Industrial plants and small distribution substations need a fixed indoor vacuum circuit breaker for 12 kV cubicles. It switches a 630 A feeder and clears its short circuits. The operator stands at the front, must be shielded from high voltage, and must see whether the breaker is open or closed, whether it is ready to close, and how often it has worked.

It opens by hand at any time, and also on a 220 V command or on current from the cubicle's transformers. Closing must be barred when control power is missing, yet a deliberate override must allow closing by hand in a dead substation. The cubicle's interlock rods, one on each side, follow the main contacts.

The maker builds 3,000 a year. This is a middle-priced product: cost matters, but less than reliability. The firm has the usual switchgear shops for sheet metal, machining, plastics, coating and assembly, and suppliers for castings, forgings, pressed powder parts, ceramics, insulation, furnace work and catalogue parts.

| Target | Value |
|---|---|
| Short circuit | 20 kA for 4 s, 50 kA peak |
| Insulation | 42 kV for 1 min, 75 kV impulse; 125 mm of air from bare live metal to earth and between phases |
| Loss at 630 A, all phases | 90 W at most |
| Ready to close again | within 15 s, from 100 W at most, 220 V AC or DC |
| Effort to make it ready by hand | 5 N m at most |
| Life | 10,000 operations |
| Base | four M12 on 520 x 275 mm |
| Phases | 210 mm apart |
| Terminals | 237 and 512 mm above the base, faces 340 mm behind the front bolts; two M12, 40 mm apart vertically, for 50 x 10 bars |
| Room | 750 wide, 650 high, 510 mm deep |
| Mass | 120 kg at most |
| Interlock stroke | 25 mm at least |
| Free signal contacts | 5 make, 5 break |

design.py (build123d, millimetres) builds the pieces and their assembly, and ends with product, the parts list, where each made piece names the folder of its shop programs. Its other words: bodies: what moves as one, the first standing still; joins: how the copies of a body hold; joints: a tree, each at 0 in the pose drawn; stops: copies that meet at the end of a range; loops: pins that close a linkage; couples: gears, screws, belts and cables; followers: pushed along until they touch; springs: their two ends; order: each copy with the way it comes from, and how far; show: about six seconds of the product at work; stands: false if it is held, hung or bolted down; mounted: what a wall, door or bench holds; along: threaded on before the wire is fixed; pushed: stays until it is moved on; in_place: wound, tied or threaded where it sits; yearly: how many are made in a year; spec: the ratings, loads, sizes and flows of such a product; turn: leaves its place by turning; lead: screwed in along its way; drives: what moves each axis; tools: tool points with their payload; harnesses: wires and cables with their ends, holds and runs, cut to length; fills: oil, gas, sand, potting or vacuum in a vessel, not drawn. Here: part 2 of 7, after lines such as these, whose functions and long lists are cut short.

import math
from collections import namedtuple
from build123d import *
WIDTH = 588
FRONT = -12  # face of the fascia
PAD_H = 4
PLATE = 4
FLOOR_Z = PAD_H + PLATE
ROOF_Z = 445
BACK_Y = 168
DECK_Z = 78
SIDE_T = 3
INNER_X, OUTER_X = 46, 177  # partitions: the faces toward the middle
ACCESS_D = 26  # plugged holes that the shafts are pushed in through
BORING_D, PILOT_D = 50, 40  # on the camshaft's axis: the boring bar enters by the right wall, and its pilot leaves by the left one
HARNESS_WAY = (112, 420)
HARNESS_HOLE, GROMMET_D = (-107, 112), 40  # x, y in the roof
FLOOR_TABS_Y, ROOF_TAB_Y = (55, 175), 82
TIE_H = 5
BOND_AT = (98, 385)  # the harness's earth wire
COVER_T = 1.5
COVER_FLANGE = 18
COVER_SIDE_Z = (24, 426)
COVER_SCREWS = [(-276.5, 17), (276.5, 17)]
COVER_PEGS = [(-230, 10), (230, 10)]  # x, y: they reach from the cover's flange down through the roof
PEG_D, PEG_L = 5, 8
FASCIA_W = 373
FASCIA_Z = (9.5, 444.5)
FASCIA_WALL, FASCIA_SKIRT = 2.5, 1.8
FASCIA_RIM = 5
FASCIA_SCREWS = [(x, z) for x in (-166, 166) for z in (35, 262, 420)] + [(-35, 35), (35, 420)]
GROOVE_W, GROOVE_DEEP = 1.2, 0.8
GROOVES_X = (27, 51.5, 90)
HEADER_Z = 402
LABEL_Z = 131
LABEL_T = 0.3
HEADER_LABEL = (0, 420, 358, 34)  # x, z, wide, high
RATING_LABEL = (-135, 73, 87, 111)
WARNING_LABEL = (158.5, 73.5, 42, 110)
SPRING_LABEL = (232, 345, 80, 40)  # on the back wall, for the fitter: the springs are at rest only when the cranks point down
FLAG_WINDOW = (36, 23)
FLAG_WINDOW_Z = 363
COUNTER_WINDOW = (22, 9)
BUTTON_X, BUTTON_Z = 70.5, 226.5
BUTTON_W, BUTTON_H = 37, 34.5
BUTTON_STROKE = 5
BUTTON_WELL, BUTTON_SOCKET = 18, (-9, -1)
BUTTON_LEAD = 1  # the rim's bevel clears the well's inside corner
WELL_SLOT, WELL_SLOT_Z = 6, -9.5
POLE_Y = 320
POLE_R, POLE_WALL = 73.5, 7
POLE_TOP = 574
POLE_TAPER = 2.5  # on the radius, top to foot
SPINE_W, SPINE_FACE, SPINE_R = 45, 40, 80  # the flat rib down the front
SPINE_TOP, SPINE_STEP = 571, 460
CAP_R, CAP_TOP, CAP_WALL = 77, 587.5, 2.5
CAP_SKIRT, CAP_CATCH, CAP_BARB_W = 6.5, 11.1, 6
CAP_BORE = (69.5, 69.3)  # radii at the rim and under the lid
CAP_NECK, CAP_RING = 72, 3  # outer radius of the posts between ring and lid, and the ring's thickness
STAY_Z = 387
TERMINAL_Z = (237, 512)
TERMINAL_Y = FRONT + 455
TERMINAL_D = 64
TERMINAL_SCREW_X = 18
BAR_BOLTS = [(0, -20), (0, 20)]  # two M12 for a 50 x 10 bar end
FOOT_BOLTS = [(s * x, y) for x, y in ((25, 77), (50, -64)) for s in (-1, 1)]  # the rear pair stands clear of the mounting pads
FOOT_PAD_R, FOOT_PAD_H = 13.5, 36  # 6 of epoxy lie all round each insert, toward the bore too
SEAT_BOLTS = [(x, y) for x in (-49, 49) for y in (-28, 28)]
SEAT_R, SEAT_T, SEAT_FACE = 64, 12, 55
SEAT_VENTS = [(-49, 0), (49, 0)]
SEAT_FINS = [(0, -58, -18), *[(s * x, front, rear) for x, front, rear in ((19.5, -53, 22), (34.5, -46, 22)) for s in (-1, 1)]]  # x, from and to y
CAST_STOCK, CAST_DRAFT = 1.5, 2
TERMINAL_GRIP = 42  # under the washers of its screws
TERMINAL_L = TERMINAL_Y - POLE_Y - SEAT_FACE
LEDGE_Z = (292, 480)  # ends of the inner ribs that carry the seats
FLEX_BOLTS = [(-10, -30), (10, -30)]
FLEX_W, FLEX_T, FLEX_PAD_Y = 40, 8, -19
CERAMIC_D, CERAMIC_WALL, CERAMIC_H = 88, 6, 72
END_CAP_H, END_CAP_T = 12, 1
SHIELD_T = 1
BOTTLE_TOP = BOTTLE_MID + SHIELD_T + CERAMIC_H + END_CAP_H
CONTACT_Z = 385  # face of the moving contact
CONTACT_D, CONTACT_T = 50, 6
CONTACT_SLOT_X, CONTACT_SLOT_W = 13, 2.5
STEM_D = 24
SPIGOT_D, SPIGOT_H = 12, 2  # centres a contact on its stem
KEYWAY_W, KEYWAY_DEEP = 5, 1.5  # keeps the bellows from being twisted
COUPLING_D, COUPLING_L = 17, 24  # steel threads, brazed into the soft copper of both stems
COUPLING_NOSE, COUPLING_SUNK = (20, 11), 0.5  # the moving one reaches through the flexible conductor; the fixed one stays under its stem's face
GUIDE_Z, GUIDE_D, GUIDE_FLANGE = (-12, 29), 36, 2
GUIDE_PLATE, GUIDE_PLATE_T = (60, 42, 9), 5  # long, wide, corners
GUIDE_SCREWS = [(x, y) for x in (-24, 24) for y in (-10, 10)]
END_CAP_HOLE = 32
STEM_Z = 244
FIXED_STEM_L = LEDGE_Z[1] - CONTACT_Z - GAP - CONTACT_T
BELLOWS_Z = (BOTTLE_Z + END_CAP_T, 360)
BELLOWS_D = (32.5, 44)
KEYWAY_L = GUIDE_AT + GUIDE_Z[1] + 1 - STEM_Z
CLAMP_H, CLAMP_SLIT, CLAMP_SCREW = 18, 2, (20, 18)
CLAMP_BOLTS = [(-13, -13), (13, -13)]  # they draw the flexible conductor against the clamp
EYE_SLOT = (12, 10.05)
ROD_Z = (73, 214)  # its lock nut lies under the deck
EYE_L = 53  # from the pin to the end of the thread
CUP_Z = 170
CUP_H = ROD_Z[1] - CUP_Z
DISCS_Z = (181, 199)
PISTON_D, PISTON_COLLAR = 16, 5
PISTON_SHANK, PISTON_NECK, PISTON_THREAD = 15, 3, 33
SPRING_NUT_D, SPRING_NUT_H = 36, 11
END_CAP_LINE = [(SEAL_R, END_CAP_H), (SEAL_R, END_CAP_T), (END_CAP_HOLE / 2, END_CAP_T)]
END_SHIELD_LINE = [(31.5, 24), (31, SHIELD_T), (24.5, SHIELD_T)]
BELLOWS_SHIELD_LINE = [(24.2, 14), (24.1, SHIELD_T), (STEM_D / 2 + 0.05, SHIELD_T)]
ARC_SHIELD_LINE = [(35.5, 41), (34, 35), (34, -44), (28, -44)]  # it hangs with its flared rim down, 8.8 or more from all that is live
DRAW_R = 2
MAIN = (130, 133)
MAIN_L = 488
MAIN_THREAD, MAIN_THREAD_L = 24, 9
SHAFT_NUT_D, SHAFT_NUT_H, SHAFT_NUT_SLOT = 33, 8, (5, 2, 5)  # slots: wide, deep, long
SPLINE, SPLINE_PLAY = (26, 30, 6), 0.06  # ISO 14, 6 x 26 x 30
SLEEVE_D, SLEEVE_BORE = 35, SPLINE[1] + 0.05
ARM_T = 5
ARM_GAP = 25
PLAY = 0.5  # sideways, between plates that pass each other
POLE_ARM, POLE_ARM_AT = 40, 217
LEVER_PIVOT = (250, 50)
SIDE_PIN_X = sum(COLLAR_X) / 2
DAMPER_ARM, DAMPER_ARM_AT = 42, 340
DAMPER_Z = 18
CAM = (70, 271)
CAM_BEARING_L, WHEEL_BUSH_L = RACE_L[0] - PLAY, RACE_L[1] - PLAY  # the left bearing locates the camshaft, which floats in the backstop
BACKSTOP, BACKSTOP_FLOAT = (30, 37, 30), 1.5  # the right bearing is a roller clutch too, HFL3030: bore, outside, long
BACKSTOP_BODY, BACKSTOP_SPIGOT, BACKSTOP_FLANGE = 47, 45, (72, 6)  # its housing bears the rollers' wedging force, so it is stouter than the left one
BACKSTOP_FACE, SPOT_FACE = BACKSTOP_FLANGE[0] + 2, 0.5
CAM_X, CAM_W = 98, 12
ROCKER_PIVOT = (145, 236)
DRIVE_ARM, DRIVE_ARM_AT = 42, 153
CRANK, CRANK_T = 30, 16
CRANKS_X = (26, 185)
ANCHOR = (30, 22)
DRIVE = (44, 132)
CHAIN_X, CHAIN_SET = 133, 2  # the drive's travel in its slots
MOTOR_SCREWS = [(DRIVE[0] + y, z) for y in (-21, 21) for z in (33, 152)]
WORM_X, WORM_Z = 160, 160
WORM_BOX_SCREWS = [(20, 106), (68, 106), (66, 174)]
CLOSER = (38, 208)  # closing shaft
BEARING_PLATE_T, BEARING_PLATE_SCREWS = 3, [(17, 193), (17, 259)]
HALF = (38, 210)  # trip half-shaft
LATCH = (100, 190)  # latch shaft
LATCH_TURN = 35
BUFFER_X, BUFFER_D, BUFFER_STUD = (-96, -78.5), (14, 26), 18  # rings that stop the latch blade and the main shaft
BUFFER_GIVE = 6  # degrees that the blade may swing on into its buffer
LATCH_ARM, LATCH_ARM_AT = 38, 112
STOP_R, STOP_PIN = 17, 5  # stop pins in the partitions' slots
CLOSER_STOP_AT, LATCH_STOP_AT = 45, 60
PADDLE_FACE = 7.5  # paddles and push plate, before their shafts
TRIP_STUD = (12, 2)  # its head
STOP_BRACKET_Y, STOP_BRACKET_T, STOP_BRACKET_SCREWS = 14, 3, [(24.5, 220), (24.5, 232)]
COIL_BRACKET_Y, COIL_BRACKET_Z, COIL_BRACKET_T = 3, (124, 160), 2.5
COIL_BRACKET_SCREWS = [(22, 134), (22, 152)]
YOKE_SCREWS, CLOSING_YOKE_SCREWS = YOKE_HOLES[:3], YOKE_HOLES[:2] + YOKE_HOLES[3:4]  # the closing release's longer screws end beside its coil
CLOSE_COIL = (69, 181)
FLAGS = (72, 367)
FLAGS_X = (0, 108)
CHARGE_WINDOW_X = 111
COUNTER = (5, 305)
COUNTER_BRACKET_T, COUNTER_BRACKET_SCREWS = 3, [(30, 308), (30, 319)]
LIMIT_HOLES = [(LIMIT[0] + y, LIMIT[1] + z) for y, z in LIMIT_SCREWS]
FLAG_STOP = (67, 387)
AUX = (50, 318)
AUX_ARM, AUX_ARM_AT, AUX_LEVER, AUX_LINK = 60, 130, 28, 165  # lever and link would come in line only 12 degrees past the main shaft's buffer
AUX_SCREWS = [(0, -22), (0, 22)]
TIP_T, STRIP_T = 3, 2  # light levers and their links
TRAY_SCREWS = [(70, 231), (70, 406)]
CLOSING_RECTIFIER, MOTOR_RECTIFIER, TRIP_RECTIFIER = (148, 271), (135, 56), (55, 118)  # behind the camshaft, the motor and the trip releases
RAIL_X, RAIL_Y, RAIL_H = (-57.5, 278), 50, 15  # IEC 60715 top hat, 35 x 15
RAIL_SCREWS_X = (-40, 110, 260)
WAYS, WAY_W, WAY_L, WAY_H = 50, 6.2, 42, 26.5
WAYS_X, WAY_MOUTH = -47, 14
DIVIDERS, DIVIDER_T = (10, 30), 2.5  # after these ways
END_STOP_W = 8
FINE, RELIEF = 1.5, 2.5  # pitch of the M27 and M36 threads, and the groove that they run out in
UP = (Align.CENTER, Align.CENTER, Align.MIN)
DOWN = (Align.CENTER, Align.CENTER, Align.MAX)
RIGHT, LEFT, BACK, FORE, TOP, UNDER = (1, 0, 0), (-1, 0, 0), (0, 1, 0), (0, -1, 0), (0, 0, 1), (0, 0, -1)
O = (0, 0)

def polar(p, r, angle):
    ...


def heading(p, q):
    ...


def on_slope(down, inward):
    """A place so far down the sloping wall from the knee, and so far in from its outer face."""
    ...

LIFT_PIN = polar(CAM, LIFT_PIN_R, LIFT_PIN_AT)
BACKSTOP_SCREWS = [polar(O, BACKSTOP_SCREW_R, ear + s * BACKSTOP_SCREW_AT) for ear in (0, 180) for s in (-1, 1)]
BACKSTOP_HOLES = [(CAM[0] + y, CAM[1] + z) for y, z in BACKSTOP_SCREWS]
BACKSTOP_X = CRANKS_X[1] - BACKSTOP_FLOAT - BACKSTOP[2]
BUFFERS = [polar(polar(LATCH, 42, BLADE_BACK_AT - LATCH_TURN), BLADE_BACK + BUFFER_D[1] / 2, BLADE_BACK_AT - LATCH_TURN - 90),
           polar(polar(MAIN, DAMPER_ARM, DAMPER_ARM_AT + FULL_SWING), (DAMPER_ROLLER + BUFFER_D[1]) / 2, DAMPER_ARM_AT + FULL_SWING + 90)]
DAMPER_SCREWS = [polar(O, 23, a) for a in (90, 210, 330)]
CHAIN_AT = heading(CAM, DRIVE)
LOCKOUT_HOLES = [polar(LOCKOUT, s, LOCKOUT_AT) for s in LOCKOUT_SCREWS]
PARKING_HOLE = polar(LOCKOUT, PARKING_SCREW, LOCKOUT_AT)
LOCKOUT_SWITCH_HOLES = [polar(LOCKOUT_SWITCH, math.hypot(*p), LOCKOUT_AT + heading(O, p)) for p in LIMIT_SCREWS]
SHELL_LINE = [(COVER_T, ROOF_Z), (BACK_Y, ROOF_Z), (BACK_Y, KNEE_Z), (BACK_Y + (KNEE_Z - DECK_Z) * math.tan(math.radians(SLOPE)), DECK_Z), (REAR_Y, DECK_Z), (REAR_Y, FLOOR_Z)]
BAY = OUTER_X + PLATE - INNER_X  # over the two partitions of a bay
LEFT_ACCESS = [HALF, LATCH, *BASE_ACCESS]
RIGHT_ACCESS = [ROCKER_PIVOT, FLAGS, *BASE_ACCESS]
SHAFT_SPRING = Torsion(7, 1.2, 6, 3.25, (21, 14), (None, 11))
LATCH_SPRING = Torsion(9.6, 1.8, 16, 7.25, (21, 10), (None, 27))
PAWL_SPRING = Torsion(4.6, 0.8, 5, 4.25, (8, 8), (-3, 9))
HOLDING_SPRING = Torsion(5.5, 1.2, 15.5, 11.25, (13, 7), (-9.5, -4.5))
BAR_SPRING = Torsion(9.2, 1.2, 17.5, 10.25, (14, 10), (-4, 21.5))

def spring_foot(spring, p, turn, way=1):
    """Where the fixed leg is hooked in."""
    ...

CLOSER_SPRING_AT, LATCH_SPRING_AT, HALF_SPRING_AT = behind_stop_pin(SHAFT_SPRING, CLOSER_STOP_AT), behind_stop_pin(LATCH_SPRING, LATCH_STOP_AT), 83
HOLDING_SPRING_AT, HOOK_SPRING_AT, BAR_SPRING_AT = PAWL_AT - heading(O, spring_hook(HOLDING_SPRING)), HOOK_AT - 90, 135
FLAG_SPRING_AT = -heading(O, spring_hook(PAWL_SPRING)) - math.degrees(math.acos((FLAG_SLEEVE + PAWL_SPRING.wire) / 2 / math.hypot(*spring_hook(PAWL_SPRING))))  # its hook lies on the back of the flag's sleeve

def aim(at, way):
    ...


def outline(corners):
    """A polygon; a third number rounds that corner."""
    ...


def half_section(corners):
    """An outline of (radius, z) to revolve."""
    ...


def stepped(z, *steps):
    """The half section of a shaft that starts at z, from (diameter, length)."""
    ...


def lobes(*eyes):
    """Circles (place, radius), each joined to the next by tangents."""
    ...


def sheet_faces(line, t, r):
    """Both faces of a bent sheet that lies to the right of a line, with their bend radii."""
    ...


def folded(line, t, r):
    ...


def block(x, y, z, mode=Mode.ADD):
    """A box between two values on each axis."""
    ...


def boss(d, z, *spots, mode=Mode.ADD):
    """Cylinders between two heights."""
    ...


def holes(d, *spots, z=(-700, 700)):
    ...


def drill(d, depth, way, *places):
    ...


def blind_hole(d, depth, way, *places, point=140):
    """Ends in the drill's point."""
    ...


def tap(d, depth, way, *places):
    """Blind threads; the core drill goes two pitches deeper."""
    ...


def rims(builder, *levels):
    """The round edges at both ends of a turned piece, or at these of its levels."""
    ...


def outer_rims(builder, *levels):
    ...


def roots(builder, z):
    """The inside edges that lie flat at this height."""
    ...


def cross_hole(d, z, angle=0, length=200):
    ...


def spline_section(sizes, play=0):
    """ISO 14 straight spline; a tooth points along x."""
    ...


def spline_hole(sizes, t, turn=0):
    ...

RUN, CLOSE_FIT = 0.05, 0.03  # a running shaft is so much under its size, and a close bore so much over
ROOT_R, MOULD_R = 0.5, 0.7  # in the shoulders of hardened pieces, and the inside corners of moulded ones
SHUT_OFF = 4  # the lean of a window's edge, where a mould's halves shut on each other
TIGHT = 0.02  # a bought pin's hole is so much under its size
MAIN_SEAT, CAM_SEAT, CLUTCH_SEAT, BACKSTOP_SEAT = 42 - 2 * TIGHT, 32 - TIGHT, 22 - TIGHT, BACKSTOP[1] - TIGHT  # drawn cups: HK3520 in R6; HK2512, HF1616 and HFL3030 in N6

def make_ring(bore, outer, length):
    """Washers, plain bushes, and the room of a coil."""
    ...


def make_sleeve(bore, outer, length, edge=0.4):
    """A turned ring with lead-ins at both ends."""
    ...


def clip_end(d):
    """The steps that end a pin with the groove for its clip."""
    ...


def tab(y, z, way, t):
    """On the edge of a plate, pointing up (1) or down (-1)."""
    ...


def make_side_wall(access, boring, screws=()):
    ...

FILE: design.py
def make_left_wall():
    """The board's tray shuts the pilot's hole"""
    return make_side_wall(LEFT_ACCESS, PILOT_D, TRAY_SCREWS)


def make_right_wall():
    return make_side_wall(RIGHT_ACCESS, BORING_D)


def partition_plate():
    foot = on_slope(150, PLATE)
    extrude(outline([(PLATE, FLOOR_Z, PLATE), (PLATE, ROOF_Z - PLATE), *sheet_faces(SHELL_LINE, PLATE, PLATE)[1][1:3], foot, (foot[0], FLOOR_Z)]), PLATE)
    for y in FLOOR_TABS_Y:
        tab(y, FLOOR_Z, -1, PLATE)
    tab(ROOF_TAB_Y, ROOF_Z - PLATE, 1, PLATE)
    holes(48, MAIN)
    holes(40, (HARNESS_WAY[0], HARNESS_WAY[1] - 6))  # the harness is threaded through with its receptacles on


def button_relief():
    """Clears a button's well"""
    extrude(outline([(0, BUTTON_Z - 28), (10, BUTTON_Z - 23, 3), (10, BUTTON_Z + 25, 3), (0, BUTTON_Z + 30)]), PLATE, mode=Mode.SUBTRACT)


def stop_slot(p, rest, turn):
    """The slot in which a shaft's stop pin swings."""
    with BuildSketch() as sketch:
        with BuildLine(mode=Mode.PRIVATE):
            arc = CenterArc(p, STOP_R, rest - turn, turn)
        SlotArc(arc, STOP_PIN + 0.2)
    return sketch.sketch


def drive_slots(screws):
    """The charging drive slides in them, to set the chain's slack"""
    with BuildSketch() as slots:
        with Locations(*screws):
            SlotCenterToCenter(CHAIN_SET, 6.6, rotation=CHAIN_AT)
    return slots.sketch


def make_switch_partition():
    with BuildPart() as wall:
        partition_plate()
        holes(18, HALF, LATCH)
        holes(14, AUX)
        holes(PILOT_D, CAM)
        holes(4.5, *COIL_BRACKET_SCREWS, *[(AUX[0] + y, AUX[1] + z) for y, z in AUX_SCREWS])
        holes(5, TRIP_RECTIFIER)
    return wall.part


def make_trip_partition():
    with BuildPart() as wall:
        partition_plate()
        button_relief()
        holes(18, HALF, LATCH)
        holes(12, FLAGS)
        holes(PILOT_D, CAM)
        holes(4.5, *COIL_BRACKET_SCREWS, *COUNTER_BRACKET_SCREWS, *STOP_BRACKET_SCREWS)
        holes(1.7, spring_foot(SHAFT_SPRING, HALF, HALF_SPRING_AT))
        holes(2.2, spring_foot(LATCH_SPRING, LATCH, LATCH_SPRING_AT))
        holes(BUFFER_STUD - 1.8, *BUFFERS)
        extrude(stop_slot(LATCH, LATCH_STOP_AT, LATCH_TURN + BUFFER_GIVE), PLATE, mode=Mode.SUBTRACT)
        block((HALF[0] - PADDLE_FACE - 1, HALF[0] + 3.5), (HALF[1] + 16, HALF[1] + 29), (0, PLATE), Mode.SUBTRACT)  # ends the swing of the trip lever's ear
    return wall.part


def make_motor_partition():
    with BuildPart() as wall:
        partition_plate()
        button_relief()
        holes(38, CAM)
        holes(18.3, CLOSER)
        block((0, CLOSER[0]), (CLOSER[1] - 6.5, CLOSER[1] + 6.5), (0, PLATE), Mode.SUBTRACT)  # the closing shaft comes in from the front
        holes(12, ROCKER_PIVOT, FLAGS)
        holes(1.5, spring_foot(BAR_SPRING, ROCKER_PIVOT, BAR_SPRING_AT, -1))
        extrude(drive_slots(MOTOR_SCREWS), PLATE, mode=Mode.SUBTRACT)
        holes(4.5, *BEARING_PLATE_SCREWS, *[(CLOSE_COIL[0] - v, CLOSE_COIL[1] - u) for u, v in CLOSING_YOKE_SCREWS])
        holes(3.4, *LOCKOUT_HOLES, *LOCKOUT_SWITCH_HOLES)
        holes(3, PARKING_HOLE)
        holes(5, CLOSING_RECTIFIER)
    return wall.part


def worm_partition_blank():
    with BuildPart() as wall:
        partition_plate()
        holes(BACKSTOP_SPIGOT, CAM)
        holes(5.5, *BACKSTOP_HOLES)
        holes(18, CLOSER)
        holes(12, ROCKER_PIVOT, FLAGS)
        extrude(drive_slots(WORM_BOX_SCREWS), PLATE, mode=Mode.SUBTRACT)
        holes(28, DRIVE)  # clears the drive shaft's end and its clip
        holes(6 - TIGHT, LIFT_PIN)
        holes(5.5, BOND_AT)
        holes(5, MOTOR_RECTIFIER)
        holes(4 - TIGHT, FLAG_STOP)
        holes(5.5, *LIMIT_HOLES)  # the switches are set in these, to cut the motor 3 degrees past dead centre, from where the springs finish by themselves
        holes(1.5, spring_foot(SHAFT_SPRING, CLOSER, CLOSER_SPRING_AT))
        holes(1, spring_foot(PAWL_SPRING, FLAGS, FLAG_SPRING_AT))
        extrude(stop_slot(CLOSER, CLOSER_STOP_AT, 19), PLATE, mode=Mode.SUBTRACT)
    return wall.part


def make_worm_partition():
    """The seat of the backstop's housing is faced square to the camshaft in the welded frame"""
    with BuildPart() as wall:
        add(worm_partition_blank())
        holes(BACKSTOP_FACE, CAM, z=(0, SPOT_FACE))
    return wall.part


def make_mounting_pad(face=28):
    """M12 boss."""
    with BuildPart() as pad:
        revolve(stepped(0, (face, PAD_H), (22, 12)), Axis.Z)
        chamfer(rims(pad), 0.8)
        holes(12)
    return pad.part


def make_earth_pad():
    """Stainless; the earth bar lies on its bare face"""
    return make_mounting_pad(34)


def make_lever_lug():
    foot, top = FLOOR_Z - LEVER_PIVOT[1], DECK_Z - PLATE - LEVER_PIVOT[1]
    with BuildPart() as lug:
        extrude(outline([(-18, foot, 2), (18, foot, 2), (18, top, 2), (-18, top, 2)]), PLATE)
        tab(0, foot, -1, PLATE)
        holes(12.2)
    return lug.part


def make_anchor_lug():
    foot = FLOOR_Z - ANCHOR[1]
    with BuildPart() as lug:
        extrude(outline([(-18, foot, 2), (18, foot, 2), (11, 11.5, 8), (-11, 11.5, 8)]), PLATE)
        tab(0, foot, -1, PLATE)
        holes(10.2)
    return lug.part


def make_main_housing():
    with BuildPart() as housing:
        revolve(stepped(0, (47.8, PLATE), (52, 16)), Axis.Z)
        holes(MAIN_SEAT)
        chamfer(rims(housing), 0.8)
    return housing.part


def make_cam_housing():
    out = INNER_X - CRANKS_X[0] - CRANK_T - PLAY / 2
    with BuildPart() as housing:
        revolve(stepped(-out, (37.8, out + PLATE), (40, CAM_BEARING_L - out - PLATE)), Axis.Z)
        holes(CAM_SEAT)
        chamfer(rims(housing), 0.8)
    return housing.part


def backstop_housing_blank():
    (flange, t), inside = BACKSTOP_FLANGE, OUTER_X + SPOT_FACE - BACKSTOP_X
    with BuildPart() as blank:
        revolve(stepped(-inside, (BACKSTOP_BODY, inside - t), (flange, t), (BACKSTOP_SPIGOT - RUN, BACKSTOP[2] - inside)), Axis.Z)
        holes(BACKSTOP_SEAT)
        chamfer(rims(blank), 0.8)
    return blank.part


def make_backstop_housing():
    """z = 0 meets the partition. To let the springs right down, the hand crank takes their load past 142 degrees of a charge, where the right crank clears the four screws; these come out, and the hand crank is wound back"""
    flange, t = BACKSTOP_FLANGE
    with BuildPart() as housing:
        add(backstop_housing_blank())
        for s in (-1, 1):
            block((-flange, flange), (s * (BACKSTOP_BODY / 2 + PLAY), s * flange), (-t, 0), Mode.SUBTRACT)
        holes(5, *BACKSTOP_SCREWS)
    return housing.part


def make_damper_seat():
    with BuildPart() as seat:
        boss(62, (0, DAMPER_Z - FLOOR_Z))
        holes(6, *DAMPER_SCREWS)
    return seat.part


def make_buffer_stud():
    """z = 0 meets the partition; the buffer is stretched over its head"""
    near, far = [-INNER_X - PLATE - x for x in BUFFER_X[::-1]]
    with BuildPart() as stud:
        revolve(stepped(-PLATE, (BUFFER_STUD - 2, PLATE), (BUFFER_STUD, near), (BUFFER_D[0] + 0.5, far - near), (BUFFER_STUD - 1, 2.5)), Axis.Z)
        chamfer(rims(stud), 0.8)
    return stud.part


def make_hole_plug(d=ACCESS_D):
    r = d / 2 - 0.1
    with BuildPart() as plug:
        revolve(half_section([(0, 0), (r - 1, 0), (r - 1, -5), (r - 0.3, -5), (r + 0.45, -SIDE_T - 0.1), (r, -SIDE_T - 0.1), (r, 0), (r + 2, 0), (r + 2, 1.5, 1), (0, 1.5)]), Axis.Z)
        with PolarLocations(0, 3):
            Box(2 * d, 2, 5, align=DOWN, mode=Mode.SUBTRACT)
    return plug.part


def make_grommet():
    r = GROMMET_D / 2
    with BuildPart() as grommet:
        revolve(half_section([(r - 2, -PLATE - 2, 1), (r + 3, -PLATE - 2, 1), (r + 3, -PLATE), (r, -PLATE), (r, 0), (r + 3, 0), (r + 3, 2, 1), (r - 2, 2, 1)]), Axis.Z)
    return grommet.part


def make_tie_mount():
    """The bundle lies along x."""
    with BuildPart() as mount:
        with BuildSketch():
            RectangleRounded(25, 25, 2)
        extrude(amount=1.5)
        block((-6, 6), (-4, 4), (1.5, TIE_H))
        block((-2.7, 2.7), (-4, 4), (1.5, TIE_H - 1.5), Mode.SUBTRACT)
    return mount.part


# Cover, fascia and buttons


def make_cover():
    half, flat = WIDTH / 2, WIDTH / 2 - 2 * COVER_T
    with BuildPart() as cover:
        extrude(Plane.YZ * folded([(-COVER_T, PAD_H), (-COVER_T, ROOF_Z + COVER_T), (COVER_FLANGE, ROOF_Z + COVER_T)], COVER_T, COVER_T), flat, both=True)
        flanges = folded([(half, COVER_FLANGE), (half, -COVER_T), (-half, -COVER_T), (-half, COVER_FLANGE)], COVER_T, COVER_T)
        extrude(Plane.XY.offset(COVER_SIDE_Z[0]) * flanges, COVER_SIDE_Z[1] - COVER_SIDE_Z[0])
        with BuildSketch(Plane.XZ):
            with Locations((FLAGS_X[0], FLAG_WINDOW_Z), (CHARGE_WINDOW_X, FLAG_WINDOW_Z)):
                RectangleRounded(46, 32, 3)
            with Locations((-BUTTON_X, BUTTON_Z), (BUTTON_X, BUTTON_Z)):
                RectangleRounded(46, 42, 3)
            with Locations((0, COUNTER[1])):
                RectangleRounded(64, 42, 3)
            with Locations((-INNER_X - BAY / 2, sum(COIL_BRACKET_Z) / 2)):
                RectangleRounded(120, 36, 3)  # clears the releases' screws
            with Locations((WORM_X, WORM_Z)):
                Circle(11)
            with Locations(*COVER_SCREWS):
                Circle(3.3)
            with Locations(*FASCIA_SCREWS):
                Circle(1.7)
        extrude(amount=COVER_T, mode=Mode.SUBTRACT)
        holes(PEG_D, *COVER_PEGS)
    return cover.part


BUTTON_SPOTS = [(-BUTTON_X, BUTTON_Z), (BUTTON_X, BUTTON_Z)]
MIDDLE_WINDOWS = [(FLAG_WINDOW_Z, FLAG_WINDOW), (COUNTER[1], COUNTER_WINDOW)]
FASCIA_DEEP, BEVEL_DEEP, FUNNEL_DEEP = -FRONT - COVER_T, 4.5, 8


def well_slots():
    """In the lower wall of each well: the vestige of the button's gate runs free there"""
    with BuildPart() as slots:
        with BuildSketch(Plane((0, -(BUTTON_H + WELL_SLOT) / 2, WELL_SLOT_Z))):
            with Locations(*BUTTON_SPOTS):
                Rectangle(WELL_SLOT, WELL_SLOT)
        extrude(amount=-BUTTON_WELL, taper=-SHUT_OFF)
    return slots.part


def make_fascia():
    """Drawn as seen from the front, its face on z = 0."""
    low, high = FASCIA_Z
    middle, deep, wall = (low + high) / 2, FASCIA_DEEP, FASCIA_WALL
    field, top, foot = FASCIA_W / 2 - FASCIA_RIM, high - FASCIA_RIM, low + FASCIA_RIM
    with BuildPart() as fascia:
        for inset, face, mode in ((0, 0, Mode.ADD), (FASCIA_SKIRT, wall, Mode.SUBTRACT)):
            with BuildSketch(Plane.XY.offset(-deep)):
                with Locations((0, middle)):
                    RectangleRounded(FASCIA_W - 2 * inset, high - low - 2 * inset, 3.5 - inset)
            extrude(amount=deep - face, taper=2, mode=mode)
        fillet(fascia.edges().group_by(Axis.Z)[-2], MOULD_R)
        fillet(fascia.edges().group_by(Axis.Z)[-1], 1.5)
        # grooves, and the sunk fields of the labels
        with BuildSketch():
            with Locations((0, middle)):
                Rectangle(2 * field + GROOVE_W, top - foot + GROOVE_W)
                Rectangle(2 * field - GROOVE_W, top - foot - GROOVE_W, mode=Mode.SUBTRACT)
            with Locations(*[(s * x, middle) for x in GROOVES_X for s in (-1, 1)]):
                Rectangle(GROOVE_W, high - low)
            with Locations((-field, HEADER_Z)):
                Rectangle(2 * field, top - HEADER_Z, align=Align.MIN)
            with Locations((-field, foot)):
                Rectangle(field - GROOVES_X[2], LABEL_Z - foot, align=Align.MIN)
        extrude(amount=-GROOVE_DEEP, mode=Mode.SUBTRACT)
        # the two middle windows lie in bevelled fields
        for z, (w, h) in MIDDLE_WINDOWS:
            block((-GROOVES_X[0], GROOVES_X[0]), (z - h / 2 - 6.5, z + h / 2 + 6.5), (-GROOVE_DEEP, 0), Mode.SUBTRACT)
            for grow, face, mode in ((2, -wall, Mode.ADD), (0, -GROOVE_DEEP, Mode.SUBTRACT)):
                with BuildSketch(Plane((0, z, face))):
                    Rectangle(FLAG_WINDOW[0] + 1 + 2 * grow, h + 12 + grow)
                with BuildSketch(Plane((0, z, -BEVEL_DEEP))):
                    Rectangle(w + 2 * grow + (FLAG_WINDOW[0] - w) * grow / 2, h + 5 * grow)
                loft(mode=mode)
        with BuildSketch(Plane((CHARGE_WINDOW_X, FLAG_WINDOW_Z, -wall))):
            Rectangle(*FLAG_WINDOW)
        extrude(amount=wall, taper=-2, mode=Mode.SUBTRACT)
        # wells that guide the buttons
        with BuildSketch(Plane.XY.offset(-wall)):
            with Locations(*BUTTON_SPOTS):
                RectangleRounded(BUTTON_W + 5, BUTTON_H + 5, 3.5)
        extrude(amount=-BUTTON_WELL, taper=0.6)
        fillet(fascia.edges(Select.LAST).group_by(Axis.Z)[-1], wall / 2)
        fillet(fascia.edges().group_by(Axis.Z)[0], wall)
        with BuildSketch():
            with Locations(*BUTTON_SPOTS):
                RectangleRounded(BUTTON_W + 0.8, BUTTON_H + 0.8, 2.1)
        extrude(amount=-BUTTON_WELL, taper=0.6, mode=Mode.SUBTRACT)
        fillet(roots(fascia, -BUTTON_WELL), MOULD_R)
        holes(8.3, *BUTTON_SPOTS)
        add(well_slots(), mode=Mode.SUBTRACT)
        # funnel for the charging crank
        with Locations((WORM_X, WORM_Z, -FUNNEL_DEEP)):
            Cone(12.5, 15.5, FUNNEL_DEEP - wall, align=UP)
            fillet(fascia.edges(Select.LAST).group_by(Axis.Z)[-1], wall / 2)
            Cone(10.5, 14, FUNNEL_DEEP, align=UP, mode=Mode.SUBTRACT)
        with Locations(*[(x, z, -deep) for x, z in FASCIA_SCREWS]):
            Cone(3, 3.2, deep - wall, align=UP)
        fillet(fascia.edges(Select.LAST).group_by(Axis.Z)[-1], MOULD_R)
        holes(2.3, *FASCIA_SCREWS, z=(-deep, -2))
    return fascia.part


def make_label(size):
    with BuildPart() as label:
        with BuildSketch():
            RectangleRounded(*size[2:], 1)
        extrude(amount=LABEL_T)
    return label.part


def make_header_label():
    return make_label(HEADER_LABEL)


def make_rating_label():
    return make_label(RATING_LABEL)


def make_warning_label():
    return make_label(WARNING_LABEL)


def make_spring_label():
    return make_label(SPRING_LABEL)


def make_button():
    """Its face stands 1 before the fascia's, which is z = 0."""
    parting = BUTTON_STROKE - BUTTON_WELL + BUTTON_LEAD
    with BuildPart() as button:
        for inset, r, lead, mode in ((0, 1.8, 30, Mode.ADD), (2, MOULD_R + 0.2, -0.6, Mode.SUBTRACT)):
            with BuildSketch(Plane.XY.offset(parting)) as section:
                RectangleRounded(BUTTON_W - 2 * inset, BUTTON_H - 2 * inset, r)
            extrude(amount=1 - inset - parting, taper=0.6, mode=mode)
            extrude(section.sketch, -BUTTON_LEAD, taper=lead, mode=mode)
        with Locations((0, 0, BUTTON_SOCKET[0])):
            Cone(3.5, 3.7, BUTTON_SOCKET[1] - BUTTON_SOCKET[0], align=UP)
        fillet(button.edges().group_by(Axis.Z)[-2], MOULD_R)
        fillet(button.edges().group_by(Axis.Z)[-1], 1.2)
        with Locations((0, 0, BUTTON_SOCKET[0])):
            Cone(2.48, 2.4, BUTTON_SOCKET[1] - BUTTON_SOCKET[0], align=UP, mode=Mode.SUBTRACT)
    return button.part


def make_push_rod(face=CLOSER[0] - PADDLE_FACE):
    """Its knurled end is pressed into a button, and a clip keeps it in the well"""
    tip, groove = FRONT - face + 0.2, -BUTTON_WELL - FASCIA_WALL
    clip = clip_end(8)[0]
    with BuildPart() as rod:
        revolve(stepped(tip, (5, groove - 4 - tip), (8, 4 - clip[1]), clip, (8, BUTTON_SOCKET[0] - groove), (5, BUTTON_SOCKET[1] - BUTTON_SOCKET[0] - 0.5)), Axis.Z)
        chamfer(rims(rod, -1), 0.5)
        fillet(rims(rod, 0), 2)
    return rod.part


def make_trip_rod():
    return make_push_rod(HALF[0] - PADDLE_FACE - TRIP_STUD[1])


# Terminal strip


def make_rail():
    with BuildPart() as rail:
        hat = [(-17.5, RAIL_H), (-12, RAIL_H), (-12, 1.5), (12, 1.5), (12, RAIL_H), (17.5, RAIL_H)]
        extrude(Plane.YZ.offset(RAIL_X[0]) * folded(hat, 1.5, 0.5), RAIL_X[1] - RAIL_X[0])
        with BuildSketch():
            with Locations(*[(x, 0) for x in range(RAIL_SCREWS_X[0], RAIL_SCREWS_X[-1] + 1, 25)]):
                SlotOverall(15, 5.3)
        extrude(amount=2, mode=Mode.SUBTRACT)
    return rail.part


def rail_block(width, length, height):
    """A block whose foot takes the lips of the 35 mm rail; z = 0 is the rail's face."""
    half = length / 2
    extrude(Plane.YZ * outline([(-19, -3), (19, -3), (19, 1), (half, 1), (half, height - 5), (half - 4, height), (4 - half, height), (-half, height - 5), (-half, 1), (-19, 1)]), width / 2, both=True)
    block((-width, width), (-17.6, 17.6), (-1.6, 0), Mode.SUBTRACT)
    block((-width, width), (-16, 16), (-4, 0), Mode.SUBTRACT)


def make_rail_terminal():
    with BuildPart() as terminal:
        rail_block(WAY_W, WAY_L, WAY_H)
        for s in (-1, 1):
            block((-2.2, 2.2), (s * 13, s * WAY_L), (WAY_MOUTH - 2.5, WAY_MOUTH + 2.5), Mode.SUBTRACT)
            block((WAY_W / 2 - 0.3, WAY_W), (s * (WAY_L / 2 - 0.5), s * WAY_L), (1, WAY_H), Mode.SUBTRACT)
        holes(4.2, (0, -11), (0, 11), z=(WAY_H - 6, WAY_H))
    return terminal.part


def make_strip_divider():
    with BuildPart() as divider:
        rail_block(DIVIDER_T, WAY_L, WAY_H)
    return divider.part


def make_end_stop():
    with BuildPart() as stop:
        rail_block(END_STOP_W, WAY_L + 2, WAY_H - 3)
        holes(5, z=(WAY_H - 8, WAY_H))
    return stop.part


# Poles


def make_pole_cylinder():
    """Heights are the product's. The mould parts on the middle plane, and its two cores meet under the inner ribs."""
    foot_r, bore = POLE_R + POLE_TAPER, POLE_R - POLE_WALL
    stay = POLE_Y - BACK_Y
    with BuildPart() as pole:
        sheds = [c for z in (122, 138, 154, 170) for c in ((foot_r, z - 4), (foot_r + 9, z - 2, 1.5), (foot_r + 9, z + 2, 1.5), (foot_r, z + 4))]
        revolve(half_section([(0, DECK_Z), (foot_r + 5, DECK_Z), (foot_r + 5, DECK_Z + 22, 4), (foot_r, DECK_Z + 30), *sheds, (POLE_R, SPINE_STEP), (POLE_R, POLE_TOP, MOULD_R), (0, POLE_TOP)]), Axis.Z)
        for a, b in (FOOT_BOLTS[:2], FOOT_BOLTS[2:]):
            pad = extrude(Plane.XY.offset(DECK_Z) * lobes((a, FOOT_PAD_R), ((0, a[1]), 15), (b, FOOT_PAD_R)), FOOT_PAD_H, mode=Mode.PRIVATE)
            add(pad.fillet(3, pad.edges().group_by(Axis.Z)[-1]))
        for reach, top in ((SPINE_R, SPINE_TOP), (SPINE_R + 3, SPINE_STEP)):
            spine = outline([(-SPINE_W / 2, -69), (-SPINE_FACE / 2, -reach, 2.5), (SPINE_FACE / 2, -reach, 2.5), (SPINE_W / 2, -69)])
            rib = extrude(Plane.XY.offset(DECK_Z) * spine, top - DECK_Z, mode=Mode.PRIVATE)
            add(rib.fillet(2, rib.edges().group_by(Axis.Z)[-1].sort_by(Axis.Y)[:-1]))
        # the stay to the back wall, with three sheds
        ribs = [c for y in (100, 117, 134) for c in ((18, y - 4), (30, y - 2, 1.5), (30, y + 2, 1.5), (18, y + 4))]
        revolve(Plane((0, 0, STAY_Z), RIGHT, UNDER) * outline([(0, 70), (18, 70), *ribs, (18, stay), (0, stay)]), Axis((0, 0, STAY_Z), BACK))
        # collars round the terminals
        with Locations(*[aim((0, 0, z), BACK) for z in TERMINAL_Z]):
            Cone(50, 47, TERMINAL_Y - POLE_Y - 6, align=UP)
            Cone(38, 41, TERMINAL_Y - POLE_Y - 6, align=UP, mode=Mode.SUBTRACT)
        fillet(pole.edges().group_by(Axis.Y)[-1], 2)
        revolve(half_section([(0, DECK_Z), (bore + 1, DECK_Z), (bore - 1.5, LEDGE_Z[0]), (bore + 1.2, POLE_TOP), (0, POLE_TOP)]), Axis.Z, mode=Mode.SUBTRACT)
        for p in SEAT_BOLTS:
            loft([Plane.XY.offset(z) * lobes((p, r), (polar(O, 61, heading(O, p)), r + 1.5)) for z, r in zip(LEDGE_Z, (11.3, 9.5))])
        for s in (-1, 1):
            block((s * (POLE_R - 1.5), s * CAP_R), (-7, 7), (POLE_TOP - 16, POLE_TOP - 11), Mode.SUBTRACT)  # the cap's hooks catch here
        for d, places in pole_inserts().items():
            with Locations(*places):
                add(insert_body(d), mode=Mode.SUBTRACT)
    return pole.part


def pole_inserts():
    """Where the inserts of each thread are cast in."""
    return {10: [*[aim((*p, DECK_Z), TOP) for p in FOOT_BOLTS], aim((0, BACK_Y - POLE_Y, STAY_Z), BACK)],
            8: [aim((*p, z), way) for z, way in zip(LEDGE_Z, (TOP, UNDER)) for p in SEAT_BOLTS]}


def insert_section(d):
    return stepped(0, (d + 5, d), (d + 3, 4), (d + 5, d + 6))


def insert_body(d):
    with BuildPart() as body:
        revolve(insert_section(d), Axis.Z)
    return body.part


def insert_depth(d):
    return 2 * d + 1


def make_insert(d):
    """Blind, knurled and waisted"""
    with BuildPart() as insert:
        revolve(insert_section(d), Axis.Z)
        tap(d, insert_depth(d), TOP, (0, 0, 0))
    return insert.part


def make_foot_insert():
    return make_insert(10)


def make_seat_insert():
    return make_insert(8)


def make_rod_insert():
    return make_insert(12)

def cap_window(way):
    """Over each barb, so that a slide can form it."""
    with BuildPart() as window:
        with BuildSketch(Plane((way * (POLE_R - 1), 0, -CAP_CATCH / 2), BACK, (way, 0, 0))):
            Rectangle(CAP_BARB_W, CAP_CATCH)
        extrude(amount=40, taper=-2)
    return window.part


def make_pole_cap():
    """z = 0 lies on the cylinder's rim; the air leaves between ring and lid."""
    lid = CAP_TOP - POLE_TOP - CAP_WALL
    with BuildPart() as cap:
        ring = [(CAP_BORE[0], 0), (POLE_R + 0.2, 0, MOULD_R), (POLE_R + 0.3, -CAP_SKIRT), (CAP_R - 0.5, -CAP_SKIRT), (CAP_R - 0.7, CAP_RING - 0.2, 0.5), (CAP_NECK, CAP_RING, MOULD_R)]
        top = [(CAP_NECK, lid, MOULD_R), (CAP_R, lid + 0.2), (CAP_R - 0.1, lid + CAP_WALL, 1), (0, lid + CAP_WALL), (0, lid), (CAP_BORE[1], lid, CAP_WALL / 2)]
        revolve(half_section(ring + top), Axis.Z)
        with BuildSketch(Plane.XY.offset(CAP_RING)):
            Polygon((80, 7), (80, 57), (30, 55.75), (30, 8.25), align=None)
            mirror(about=Plane.XZ)
            mirror(about=Plane.YZ)
        extrude(amount=lid - CAP_RING, dir=TOP, mode=Mode.SUBTRACT)
        notch = SPINE_W / 2 + 0.5
        extrude(Plane.XZ.offset(68) * outline([(-notch - 0.2, -CAP_SKIRT), (notch + 0.2, -CAP_SKIRT), (notch, 0), (-notch, 0)]), 10, mode=Mode.SUBTRACT)  # clears the spine
        extrude(outline([(-40, -71), (0, -72.5), (40, -71), (40, -80), (-40, -80)]), CAP_RING + MOULD_R, dir=TOP, mode=Mode.SUBTRACT)
        for s in (-1, 1):
            with BuildSketch(Plane((s * (POLE_R + 1.5), 0, -CAP_SKIRT))):
                Rectangle(2.4, 12)
            extrude(amount=-9, taper=1)
            barb = [(POLE_R + 1, -CAP_CATCH), (POLE_R - 0.7, -CAP_CATCH), (POLE_R - 0.65, -CAP_CATCH - 0.6), (POLE_R + 0.6, -15), (POLE_R + 1, -15)]
            extrude(Plane.XZ * outline([(s * r, z) for r, z in barb]), CAP_BARB_W / 2 - 0.2, both=True)
            add(cap_window(s), mode=Mode.SUBTRACT)
    return cap.part


def seat_casting(block_h):
    """A disc with the block for the terminal; it has stock under z = 0, on the block's face and under the screws."""
    face, top = SEAT_FACE + CAST_STOCK + 3, SEAT_T + 1
    with BuildPart() as casting:
        with BuildSketch(Plane.XY.offset(-CAST_STOCK)):
            Circle(SEAT_R)
            with Locations((0, face + SEAT_R)):
                Rectangle(2 * SEAT_R, 2 * SEAT_R, mode=Mode.SUBTRACT)
        extrude(amount=top + CAST_STOCK, taper=CAST_DRAFT)
        fillet(casting.edges().group_by(Axis.Z)[-1].filter_by(GeomType.CIRCLE), 3)
        extrude(Plane.XY.offset(-CAST_STOCK) * outline([(-32, 27, 7), (32, 27, 7), (32, face, 7), (-32, face, 7)]), block_h + CAST_STOCK, taper=CAST_DRAFT)
        fillet(casting.edges(Select.NEW).filter_by_position(Axis.Z, top - 0.01, top + 0.01), 2)
        fillet(casting.edges().group_by(Axis.Z)[-1], 3)
        with BuildSketch(Plane.XY.offset(-CAST_STOCK)):
            Circle(SEAT_R + 0.1)
        extrude(amount=block_h + CAST_STOCK, taper=CAST_DRAFT, mode=Mode.INTERSECT)
        with Locations(*[(*p, -CAST_STOCK) for p in SEAT_VENTS]):
            Cone(8, 9, top + CAST_STOCK, align=UP, mode=Mode.SUBTRACT)
    return casting.part


def machine_seat(terminal_z):
    """Both faces, the four bolt holes and the terminal's threads."""
    block((-70, 70), (-70, 70), (-CAST_STOCK, 0), Mode.SUBTRACT)
    block((-70, 70), (SEAT_FACE, 70), (0, 100), Mode.SUBTRACT)
    holes(9, *SEAT_BOLTS)
    holes(16, *SEAT_BOLTS, z=(SEAT_T, SEAT_T + 2))
    tap(8, 19, FORE, *[(s * TERMINAL_SCREW_X, SEAT_FACE, terminal_z) for s in (-1, 1)])


def upper_seat_casting():
    high = 2 * (TERMINAL_Z[1] - LEDGE_Z[1])
    with BuildPart() as casting:
        add(seat_casting(high))
        for x, front, rear in SEAT_FINS:
            with BuildSketch(Plane.XY.offset(SEAT_T)):
                with Locations((x, (front + rear) / 2)):
                    SlotOverall(rear - front, 7.6, rotation=90)
            extrude(amount=high - SEAT_T - 8, taper=CAST_DRAFT)
            fillet(casting.edges(Select.NEW) + casting.edges(Select.LAST).group_by(Axis.Z)[-1], 1.6)
    return casting.part


def make_upper_seat():
    """Carries the interrupter; its fins give the heat to the rising air"""
    with BuildPart() as seat:
        add(upper_seat_casting())
        machine_seat(TERMINAL_Z[1] - LEDGE_Z[1])
        holes(11)
        holes(30, z=(SEAT_T, SEAT_T + 2))
    return seat.part


def lower_seat_casting():
    return seat_casting(LEDGE_Z[0] - TERMINAL_Z[0] + 28)


def make_lower_seat():
    """Hangs under the ribs, upside down, and centres the interrupter's guide"""
    with BuildPart() as seat:
        add(lower_seat_casting())
        machine_seat(LEDGE_Z[0] - TERMINAL_Z[0])
        block((-70, 70), (-70, FLEX_PAD_Y), (SEAT_T, SEAT_T + 2), Mode.SUBTRACT)
        holes(GUIDE_D + 0.2)
        holes(7.5, *GUIDE_SCREWS)  # the screws' heads stand in these, and keep the interrupter from turning
        holes(9, *FLEX_BOLTS)
    return seat.part


def make_terminal():
    """Its face takes a 50 x 10 bar end with two M12 at 40"""
    screws = [(s * TERMINAL_SCREW_X, 0) for s in (-1, 1)]
    with BuildPart() as terminal:
        boss(TERMINAL_D, (0, TERMINAL_L))
        fillet(rims(terminal), 2)
        holes(9, *screws)
        holes(18.5, *screws, z=(TERMINAL_GRIP, TERMINAL_L))
        tap(12, 25, UNDER, *[(*p, TERMINAL_L) for p in BAR_BOLTS])
    return terminal.part


def make_ceramic():
    return make_sleeve(CERAMIC_D - 2 * CERAMIC_WALL, CERAMIC_D, CERAMIC_H, 0.5)


def make_cup(line, t):
    with BuildPart() as cup:
        revolve(Plane.XZ * folded(line[::-1], t, DRAW_R), Axis.Z)
    return cup.part


def make_end_cap():
    return make_cup(END_CAP_LINE, END_CAP_T)


def make_end_shield():
    return make_cup(END_SHIELD_LINE, SHIELD_T)


def make_arc_shield():
    return make_cup(ARC_SHIELD_LINE, SHIELD_T)


def make_shield_flange():
    """Soft copper, which yields between the two ceramics as the braze cools; the arc shield is brazed into its collar."""
    bore = ARC_SHIELD_LINE[1][0] + SHIELD_T + 0.05
    with BuildPart() as flange:
        revolve(half_section([(bore, -5), (bore + 2, -5), (bore + 2, 0, 1), (CERAMIC_D / 2, 0), (CERAMIC_D / 2, SHIELD_T), (bore, SHIELD_T)]), Axis.Z)
    return flange.part


def make_bellows_shield():
    return make_cup(BELLOWS_SHIELD_LINE, SHIELD_T)


def make_bellows():
    return make_ring(*BELLOWS_D, BELLOWS_Z[1] - BELLOWS_Z[0])


def contact_section():
    recess = (SPIGOT_D + 0.1) / 2
    return half_section([(0, SPIGOT_H - CONTACT_T), (recess, SPIGOT_H - CONTACT_T), (recess, -CONTACT_T), (CONTACT_D / 2, -CONTACT_T, 1), (CONTACT_D / 2, 0, 2.5), (8, 0), (7, -1), (0, -1)])


def make_contact():
    """The moving one; its face is z = 0, and four slots drive the arc round."""
    with BuildPart() as contact:
        revolve(contact_section(), Axis.Z)
        with BuildSketch():
            with PolarLocations(0, 4):
                with Locations((CONTACT_SLOT_X, 15)):
                    SlotOverall(30, CONTACT_SLOT_W, rotation=90)
        extrude(amount=-CONTACT_T, mode=Mode.SUBTRACT)
    return contact.part


def make_fixed_contact():
    """Of the other hand: face to face the petals cover each other, so the current runs out along one and back along the other."""
    with BuildPart() as contact:
        mirror(make_contact(), about=Plane.XZ)
    return contact.part


def make_fixed_stem():
    """The screw's 22 kN put 25 MPa on its silvered face and 17 MPa of shear round its coupling; annealed, it bears 60 and 35."""
    head = LEDGE_Z[1] - BOTTLE_TOP
    with BuildPart() as stem:
        revolve(stepped(-SPIGOT_H, (SPIGOT_D, SPIGOT_H), (END_CAP_HOLE - 0.1, FIXED_STEM_L - head), (39, head)), Axis.Z)
        chamfer(outer_rims(stem, 0, 1, -1), 0.6)
        holes(COUPLING_D, z=(FIXED_STEM_L - COUPLING_SUNK - COUPLING_L, FIXED_STEM_L))
    return stem.part


def make_fixed_coupling():
    with BuildPart() as coupling:
        boss(COUPLING_D - 0.1, (0, COUPLING_L))
        chamfer(rims(coupling), 0.6)
        holes(10)
    return coupling.part


def make_moving_stem():
    shoulder = BELLOWS_Z[1] + SHIELD_T
    with BuildPart() as stem:
        revolve(stepped(0, (STEM_D, shoulder - STEM_Z), (31, CONTACT_Z - CONTACT_T - shoulder), (SPIGOT_D, SPIGOT_H)), Axis.Z)
        chamfer(outer_rims(stem, 0, -2, -1), 0.6)
        holes(COUPLING_D, z=(0, COUPLING_L - COUPLING_NOSE[1]))
        with BuildSketch(Plane.YZ.offset(STEM_D / 2)):
            SlotCenterToCenter(2 * KEYWAY_L, KEYWAY_W, rotation=90)
        extrude(amount=-KEYWAY_DEEP, mode=Mode.SUBTRACT)
    return stem.part


def make_stem_coupling():
    """The piston's lock nut bears on its nose, so that its force stays in steel."""
    with BuildPart() as coupling:
        revolve(stepped(0, COUPLING_NOSE, (COUPLING_D - 0.1, COUPLING_L - COUPLING_NOSE[1])), Axis.Z)
        chamfer(rims(coupling), 0.6)
        holes(12)
    return coupling.part


def make_guide_plate():
    """Brazed under the lower end cap; the guide is screwed to it."""
    with BuildPart() as plate:
        with BuildSketch():
            RectangleRounded(*GUIDE_PLATE)
        extrude(amount=GUIDE_PLATE_T)
        holes(END_CAP_HOLE)
        holes(4, *GUIDE_SCREWS)
    return plate.part


def make_stem_guide():
    """Its flange is screwed to the interrupter and its key runs in the stem's keyway; its ribs centre it in the guide plate and the lower seat."""
    (low, high), r = GUIDE_Z, STEM_D / 2 + 0.1
    with BuildPart() as guide:
        revolve(half_section([(r + 0.2, low), (r + 2.3, low), (r + 2.5, 0, MOULD_R), (r + 4, 0), (r + 4, GUIDE_FLANGE), (r + 2.5, GUIDE_FLANGE, MOULD_R), (r + 2.2, high), (r + 0.2, high), (r, (low + high) / 2)]), Axis.Z)
        with BuildSketch():
            RectangleRounded(*GUIDE_PLATE)
            Circle(r + 2, mode=Mode.SUBTRACT)
        extrude(amount=GUIDE_FLANGE)
        holes(4.2, *GUIDE_SCREWS)
        for z, height, reach in ((0, low, GUIDE_D / 2), (GUIDE_FLANGE, GUIDE_PLATE_T, END_CAP_HOLE / 2 - 0.1)):
            with BuildSketch(Plane.XY.offset(z)):
                with PolarLocations((r + 1 + reach) / 2, 6):
                    Rectangle(reach - r - 1, 2)
            extrude(amount=height, taper=0.6)
        for z, less in ((low, 0.4), ((low + high) / 2, 0), (high, 0.4)):
            with BuildSketch(Plane((r, 0, z))):
                Rectangle(2 * KEYWAY_DEEP - 0.2 - less, KEYWAY_W - 0.2 - less)
        loft(ruled=True)
    return guide.part


def clamp_outline():
    half = CLAMP_SCREW[0]
    return outline([(-half, -19, 6), (half, -19, 6), (half, 27, 3), (-half, 27, 3)])


def make_stem_clamp():
    """Hard copper, slit at the rear. One sprung screw draws it round the silvered stem with 40 MPa, where 0.5 A/mm2 cross; two more hold the conductor under it"""
    with BuildPart() as clamp:
        extrude(clamp_outline(), CLAMP_H)
        holes(STEM_D)
        holes(6, *CLAMP_BOLTS)
        block((-CLAMP_SLIT / 2, CLAMP_SLIT / 2), (0, 40), (0, CLAMP_H), Mode.SUBTRACT)
        drill(6.6, CLAMP_SCREW[0], LEFT, (*CLAMP_SCREW, CLAMP_H / 2))
        drill(6, 2 * CLAMP_SCREW[0], LEFT, (*CLAMP_SCREW, CLAMP_H / 2))
    return clamp.part


def make_flexible_conductor():
    """Copper foils with press-welded ends"""
    high = LEDGE_Z[0] - SEAT_T - STEM_Z
    with BuildPart() as flex:
        extrude(Plane.YZ * folded([(18, -FLEX_T), (-59, -FLEX_T), (-59, high), (-20, high)], FLEX_T, 13), FLEX_W / 2, both=True)
        holes(COUPLING_NOSE[0] + 2, z=(-FLEX_T, 0))
        holes(6.6, *CLAMP_BOLTS, z=(-FLEX_T, 0))
        holes(9, *FLEX_BOLTS, z=(high - FLEX_T, high))
    return flex.part


def cup_section():
    return stepped(0, (42, 8), (39, 4), (42, CUP_H - 12))


def make_spring_cup():
    """The nut's thread ends in a relief."""
    seat = DISCS_Z[1] + PISTON_COLLAR - CUP_Z
    with BuildPart() as cup:
        revolve(cup_section(), Axis.Z)
        holes(PISTON_D + 0.2, z=(3, CUP_H))
        holes(32, z=(DISCS_Z[0] - CUP_Z, CUP_H))
        holes(SPRING_NUT_D, z=(seat, CUP_H))
        holes(SPRING_NUT_D + 0.4, z=(seat, seat + RELIEF))
    return cup.part


def make_insulating_rod():
    high = ROD_Z[1] - ROD_Z[0]
    with BuildPart() as rod:
        sheds = [c for z in (23, 39, 55, 71) for c in ((17, z - 4), (32, z - 1.5, 1.2), (32, z + 1.5, 1.2), (17, z + 4))]
        revolve(half_section([(0, 0), (17, 0), *sheds, (17, 81), (27, 91, 4), (27, high, 2), (0, high)]), Axis.Z)
        revolve(insert_section(12), Axis.Z, mode=Mode.SUBTRACT)
        revolve(Pos(0, 0, CUP_Z - ROD_Z[0]) * cup_section(), Axis.Z, mode=Mode.SUBTRACT)
    return rod.part


def make_spring_piston():
    """z = 0 bears on the disc springs; the M12 end goes into the stem."""
    with BuildPart() as piston:
        revolve(stepped(-20, (PISTON_D, 20), (31, PISTON_COLLAR), (PISTON_D, PISTON_SHANK), (9.4, PISTON_NECK), (12, PISTON_THREAD)), Axis.Z)
        chamfer(rims(piston), 1.2)
    return piston.part


def make_spring_nut():
    with BuildPart() as nut:
        boss(SPRING_NUT_D, (0, SPRING_NUT_H))
        chamfer(rims(nut), 1)
        holes(PISTON_D + 0.1)
        blind_hole(4, 5, UNDER, *[(x, 0, SPRING_NUT_H) for x in (-13, 13)], point=118)  # for a pin spanner
    return nut.part


def rod_eye_section():
    return half_section([(0, -12), (11, -12), (12, -11), (12, 11), (11, 12), (4.7, 12), (4.7, 16), (6, 16), (6, EYE_L - 1.2), (4.8, EYE_L), (0, EYE_L)])


def make_rod_eye():
    """Its slot lets the lever's pin swing; its thread sets the wipe"""
    with BuildPart() as eye:
        revolve(rod_eye_section(), Axis.Z)
        with BuildSketch(Plane.YZ):
            SlotOverall(*EYE_SLOT)
        extrude(amount=13, both=True, mode=Mode.SUBTRACT)
    return eye.part


# Main shaft and pole drive


def main_shaft_blank():
    """What the lathe leaves of a round bar: at each end a thread for the nut, and a hole for the side shaft."""
    end = [(MAIN_THREAD, MAIN_THREAD_L - RELIEF), (MAIN_THREAD - 2.2, RELIEF)]
    with BuildPart() as blank:
        revolve(stepped(-MAIN_L / 2, *end, (SPLINE[1], MAIN_L - 2 * MAIN_THREAD_L), *end[::-1]), Axis.Z)
        chamfer(rims(blank), 1)
        for s in (-1, 1):
            blind_hole(16, 22, (0, 0, -s), (0, 0, s * MAIN_L / 2))
    return blank.part


def make_main_shaft():
    with BuildPart() as shaft:
        add(main_shaft_blank())
        with BuildSketch():
            Circle(SPLINE[1])
            add(spline_section(SPLINE), mode=Mode.SUBTRACT)
        extrude(amount=MAIN_L / 2, both=True, mode=Mode.SUBTRACT)
        for s in (-1, 1):
            cross_hole(5, s * SIDE_PIN_X, 90)
    return shaft.part


def shaft_nut_blank():
    return make_sleeve(MAIN_THREAD, SHAFT_NUT_D, SHAFT_NUT_H, 0.4)


def spanner_slot():
    wide, deep, _ = SHAFT_NUT_SLOT
    with BuildSketch() as slot:
        with Locations((SHAFT_NUT_D / 2, 0)):
            Rectangle(2 * deep, wide)
        fillet(slot.vertices().group_by(Axis.X)[0], 1.6)
    return slot.sketch


def make_shaft_nut():
    """Clamps the arms and sleeves on the main shaft; its slots take a hook spanner."""
    slot = spanner_slot()
    with BuildPart() as nut:
        add(shaft_nut_blank())
        with BuildSketch(Plane.XY.offset(SHAFT_NUT_H)), PolarLocations(0, 6):
            add(slot)
        extrude(amount=-SHAFT_NUT_SLOT[2], mode=Mode.SUBTRACT)
    return nut.part


def make_splined_arm(t, *eyes):
    """An arm with its (length, angle, eye radius, hole) on either side of the hub."""
    ends = [(polar(O, length, angle), r) for length, angle, r, _ in eyes]
    with BuildPart() as arm:
        extrude(lobes(ends[0], (O, 22), *ends[1:]), t)
        spline_hole(SPLINE, t)
        for (p, _), eye in zip(ends, eyes):
            holes(eye[3], p)
    return arm.part


def make_pole_arm():
    return make_splined_arm(ARM_T, (POLE_ARM, POLE_ARM_AT, 11, 10))


def make_drive_arm():
    return make_splined_arm(CAM_W, (DRIVE_ARM, DRIVE_ARM_AT, 12, 12))


def make_latch_arm():
    with BuildPart() as arm:
        add(make_splined_arm(ARM_T, (LATCH_ARM, LATCH_ARM_AT, 9, 8), (DAMPER_ARM, DAMPER_ARM_AT, 9, 8)))
        holes(1.5, spring_foot(HOLDING_SPRING, polar(O, LATCH_ARM, LATCH_ARM_AT), HOLDING_SPRING_AT))
    return arm.part


def make_switch_arm():
    return make_splined_arm(TIP_T, (AUX_ARM, AUX_ARM_AT, 6, 5))


def make_main_sleeve(length, d=SLEEVE_D - RUN):
    return make_sleeve(SLEEVE_BORE, d, length)


def make_pole_sleeve():
    return make_main_sleeve(ARM_GAP)
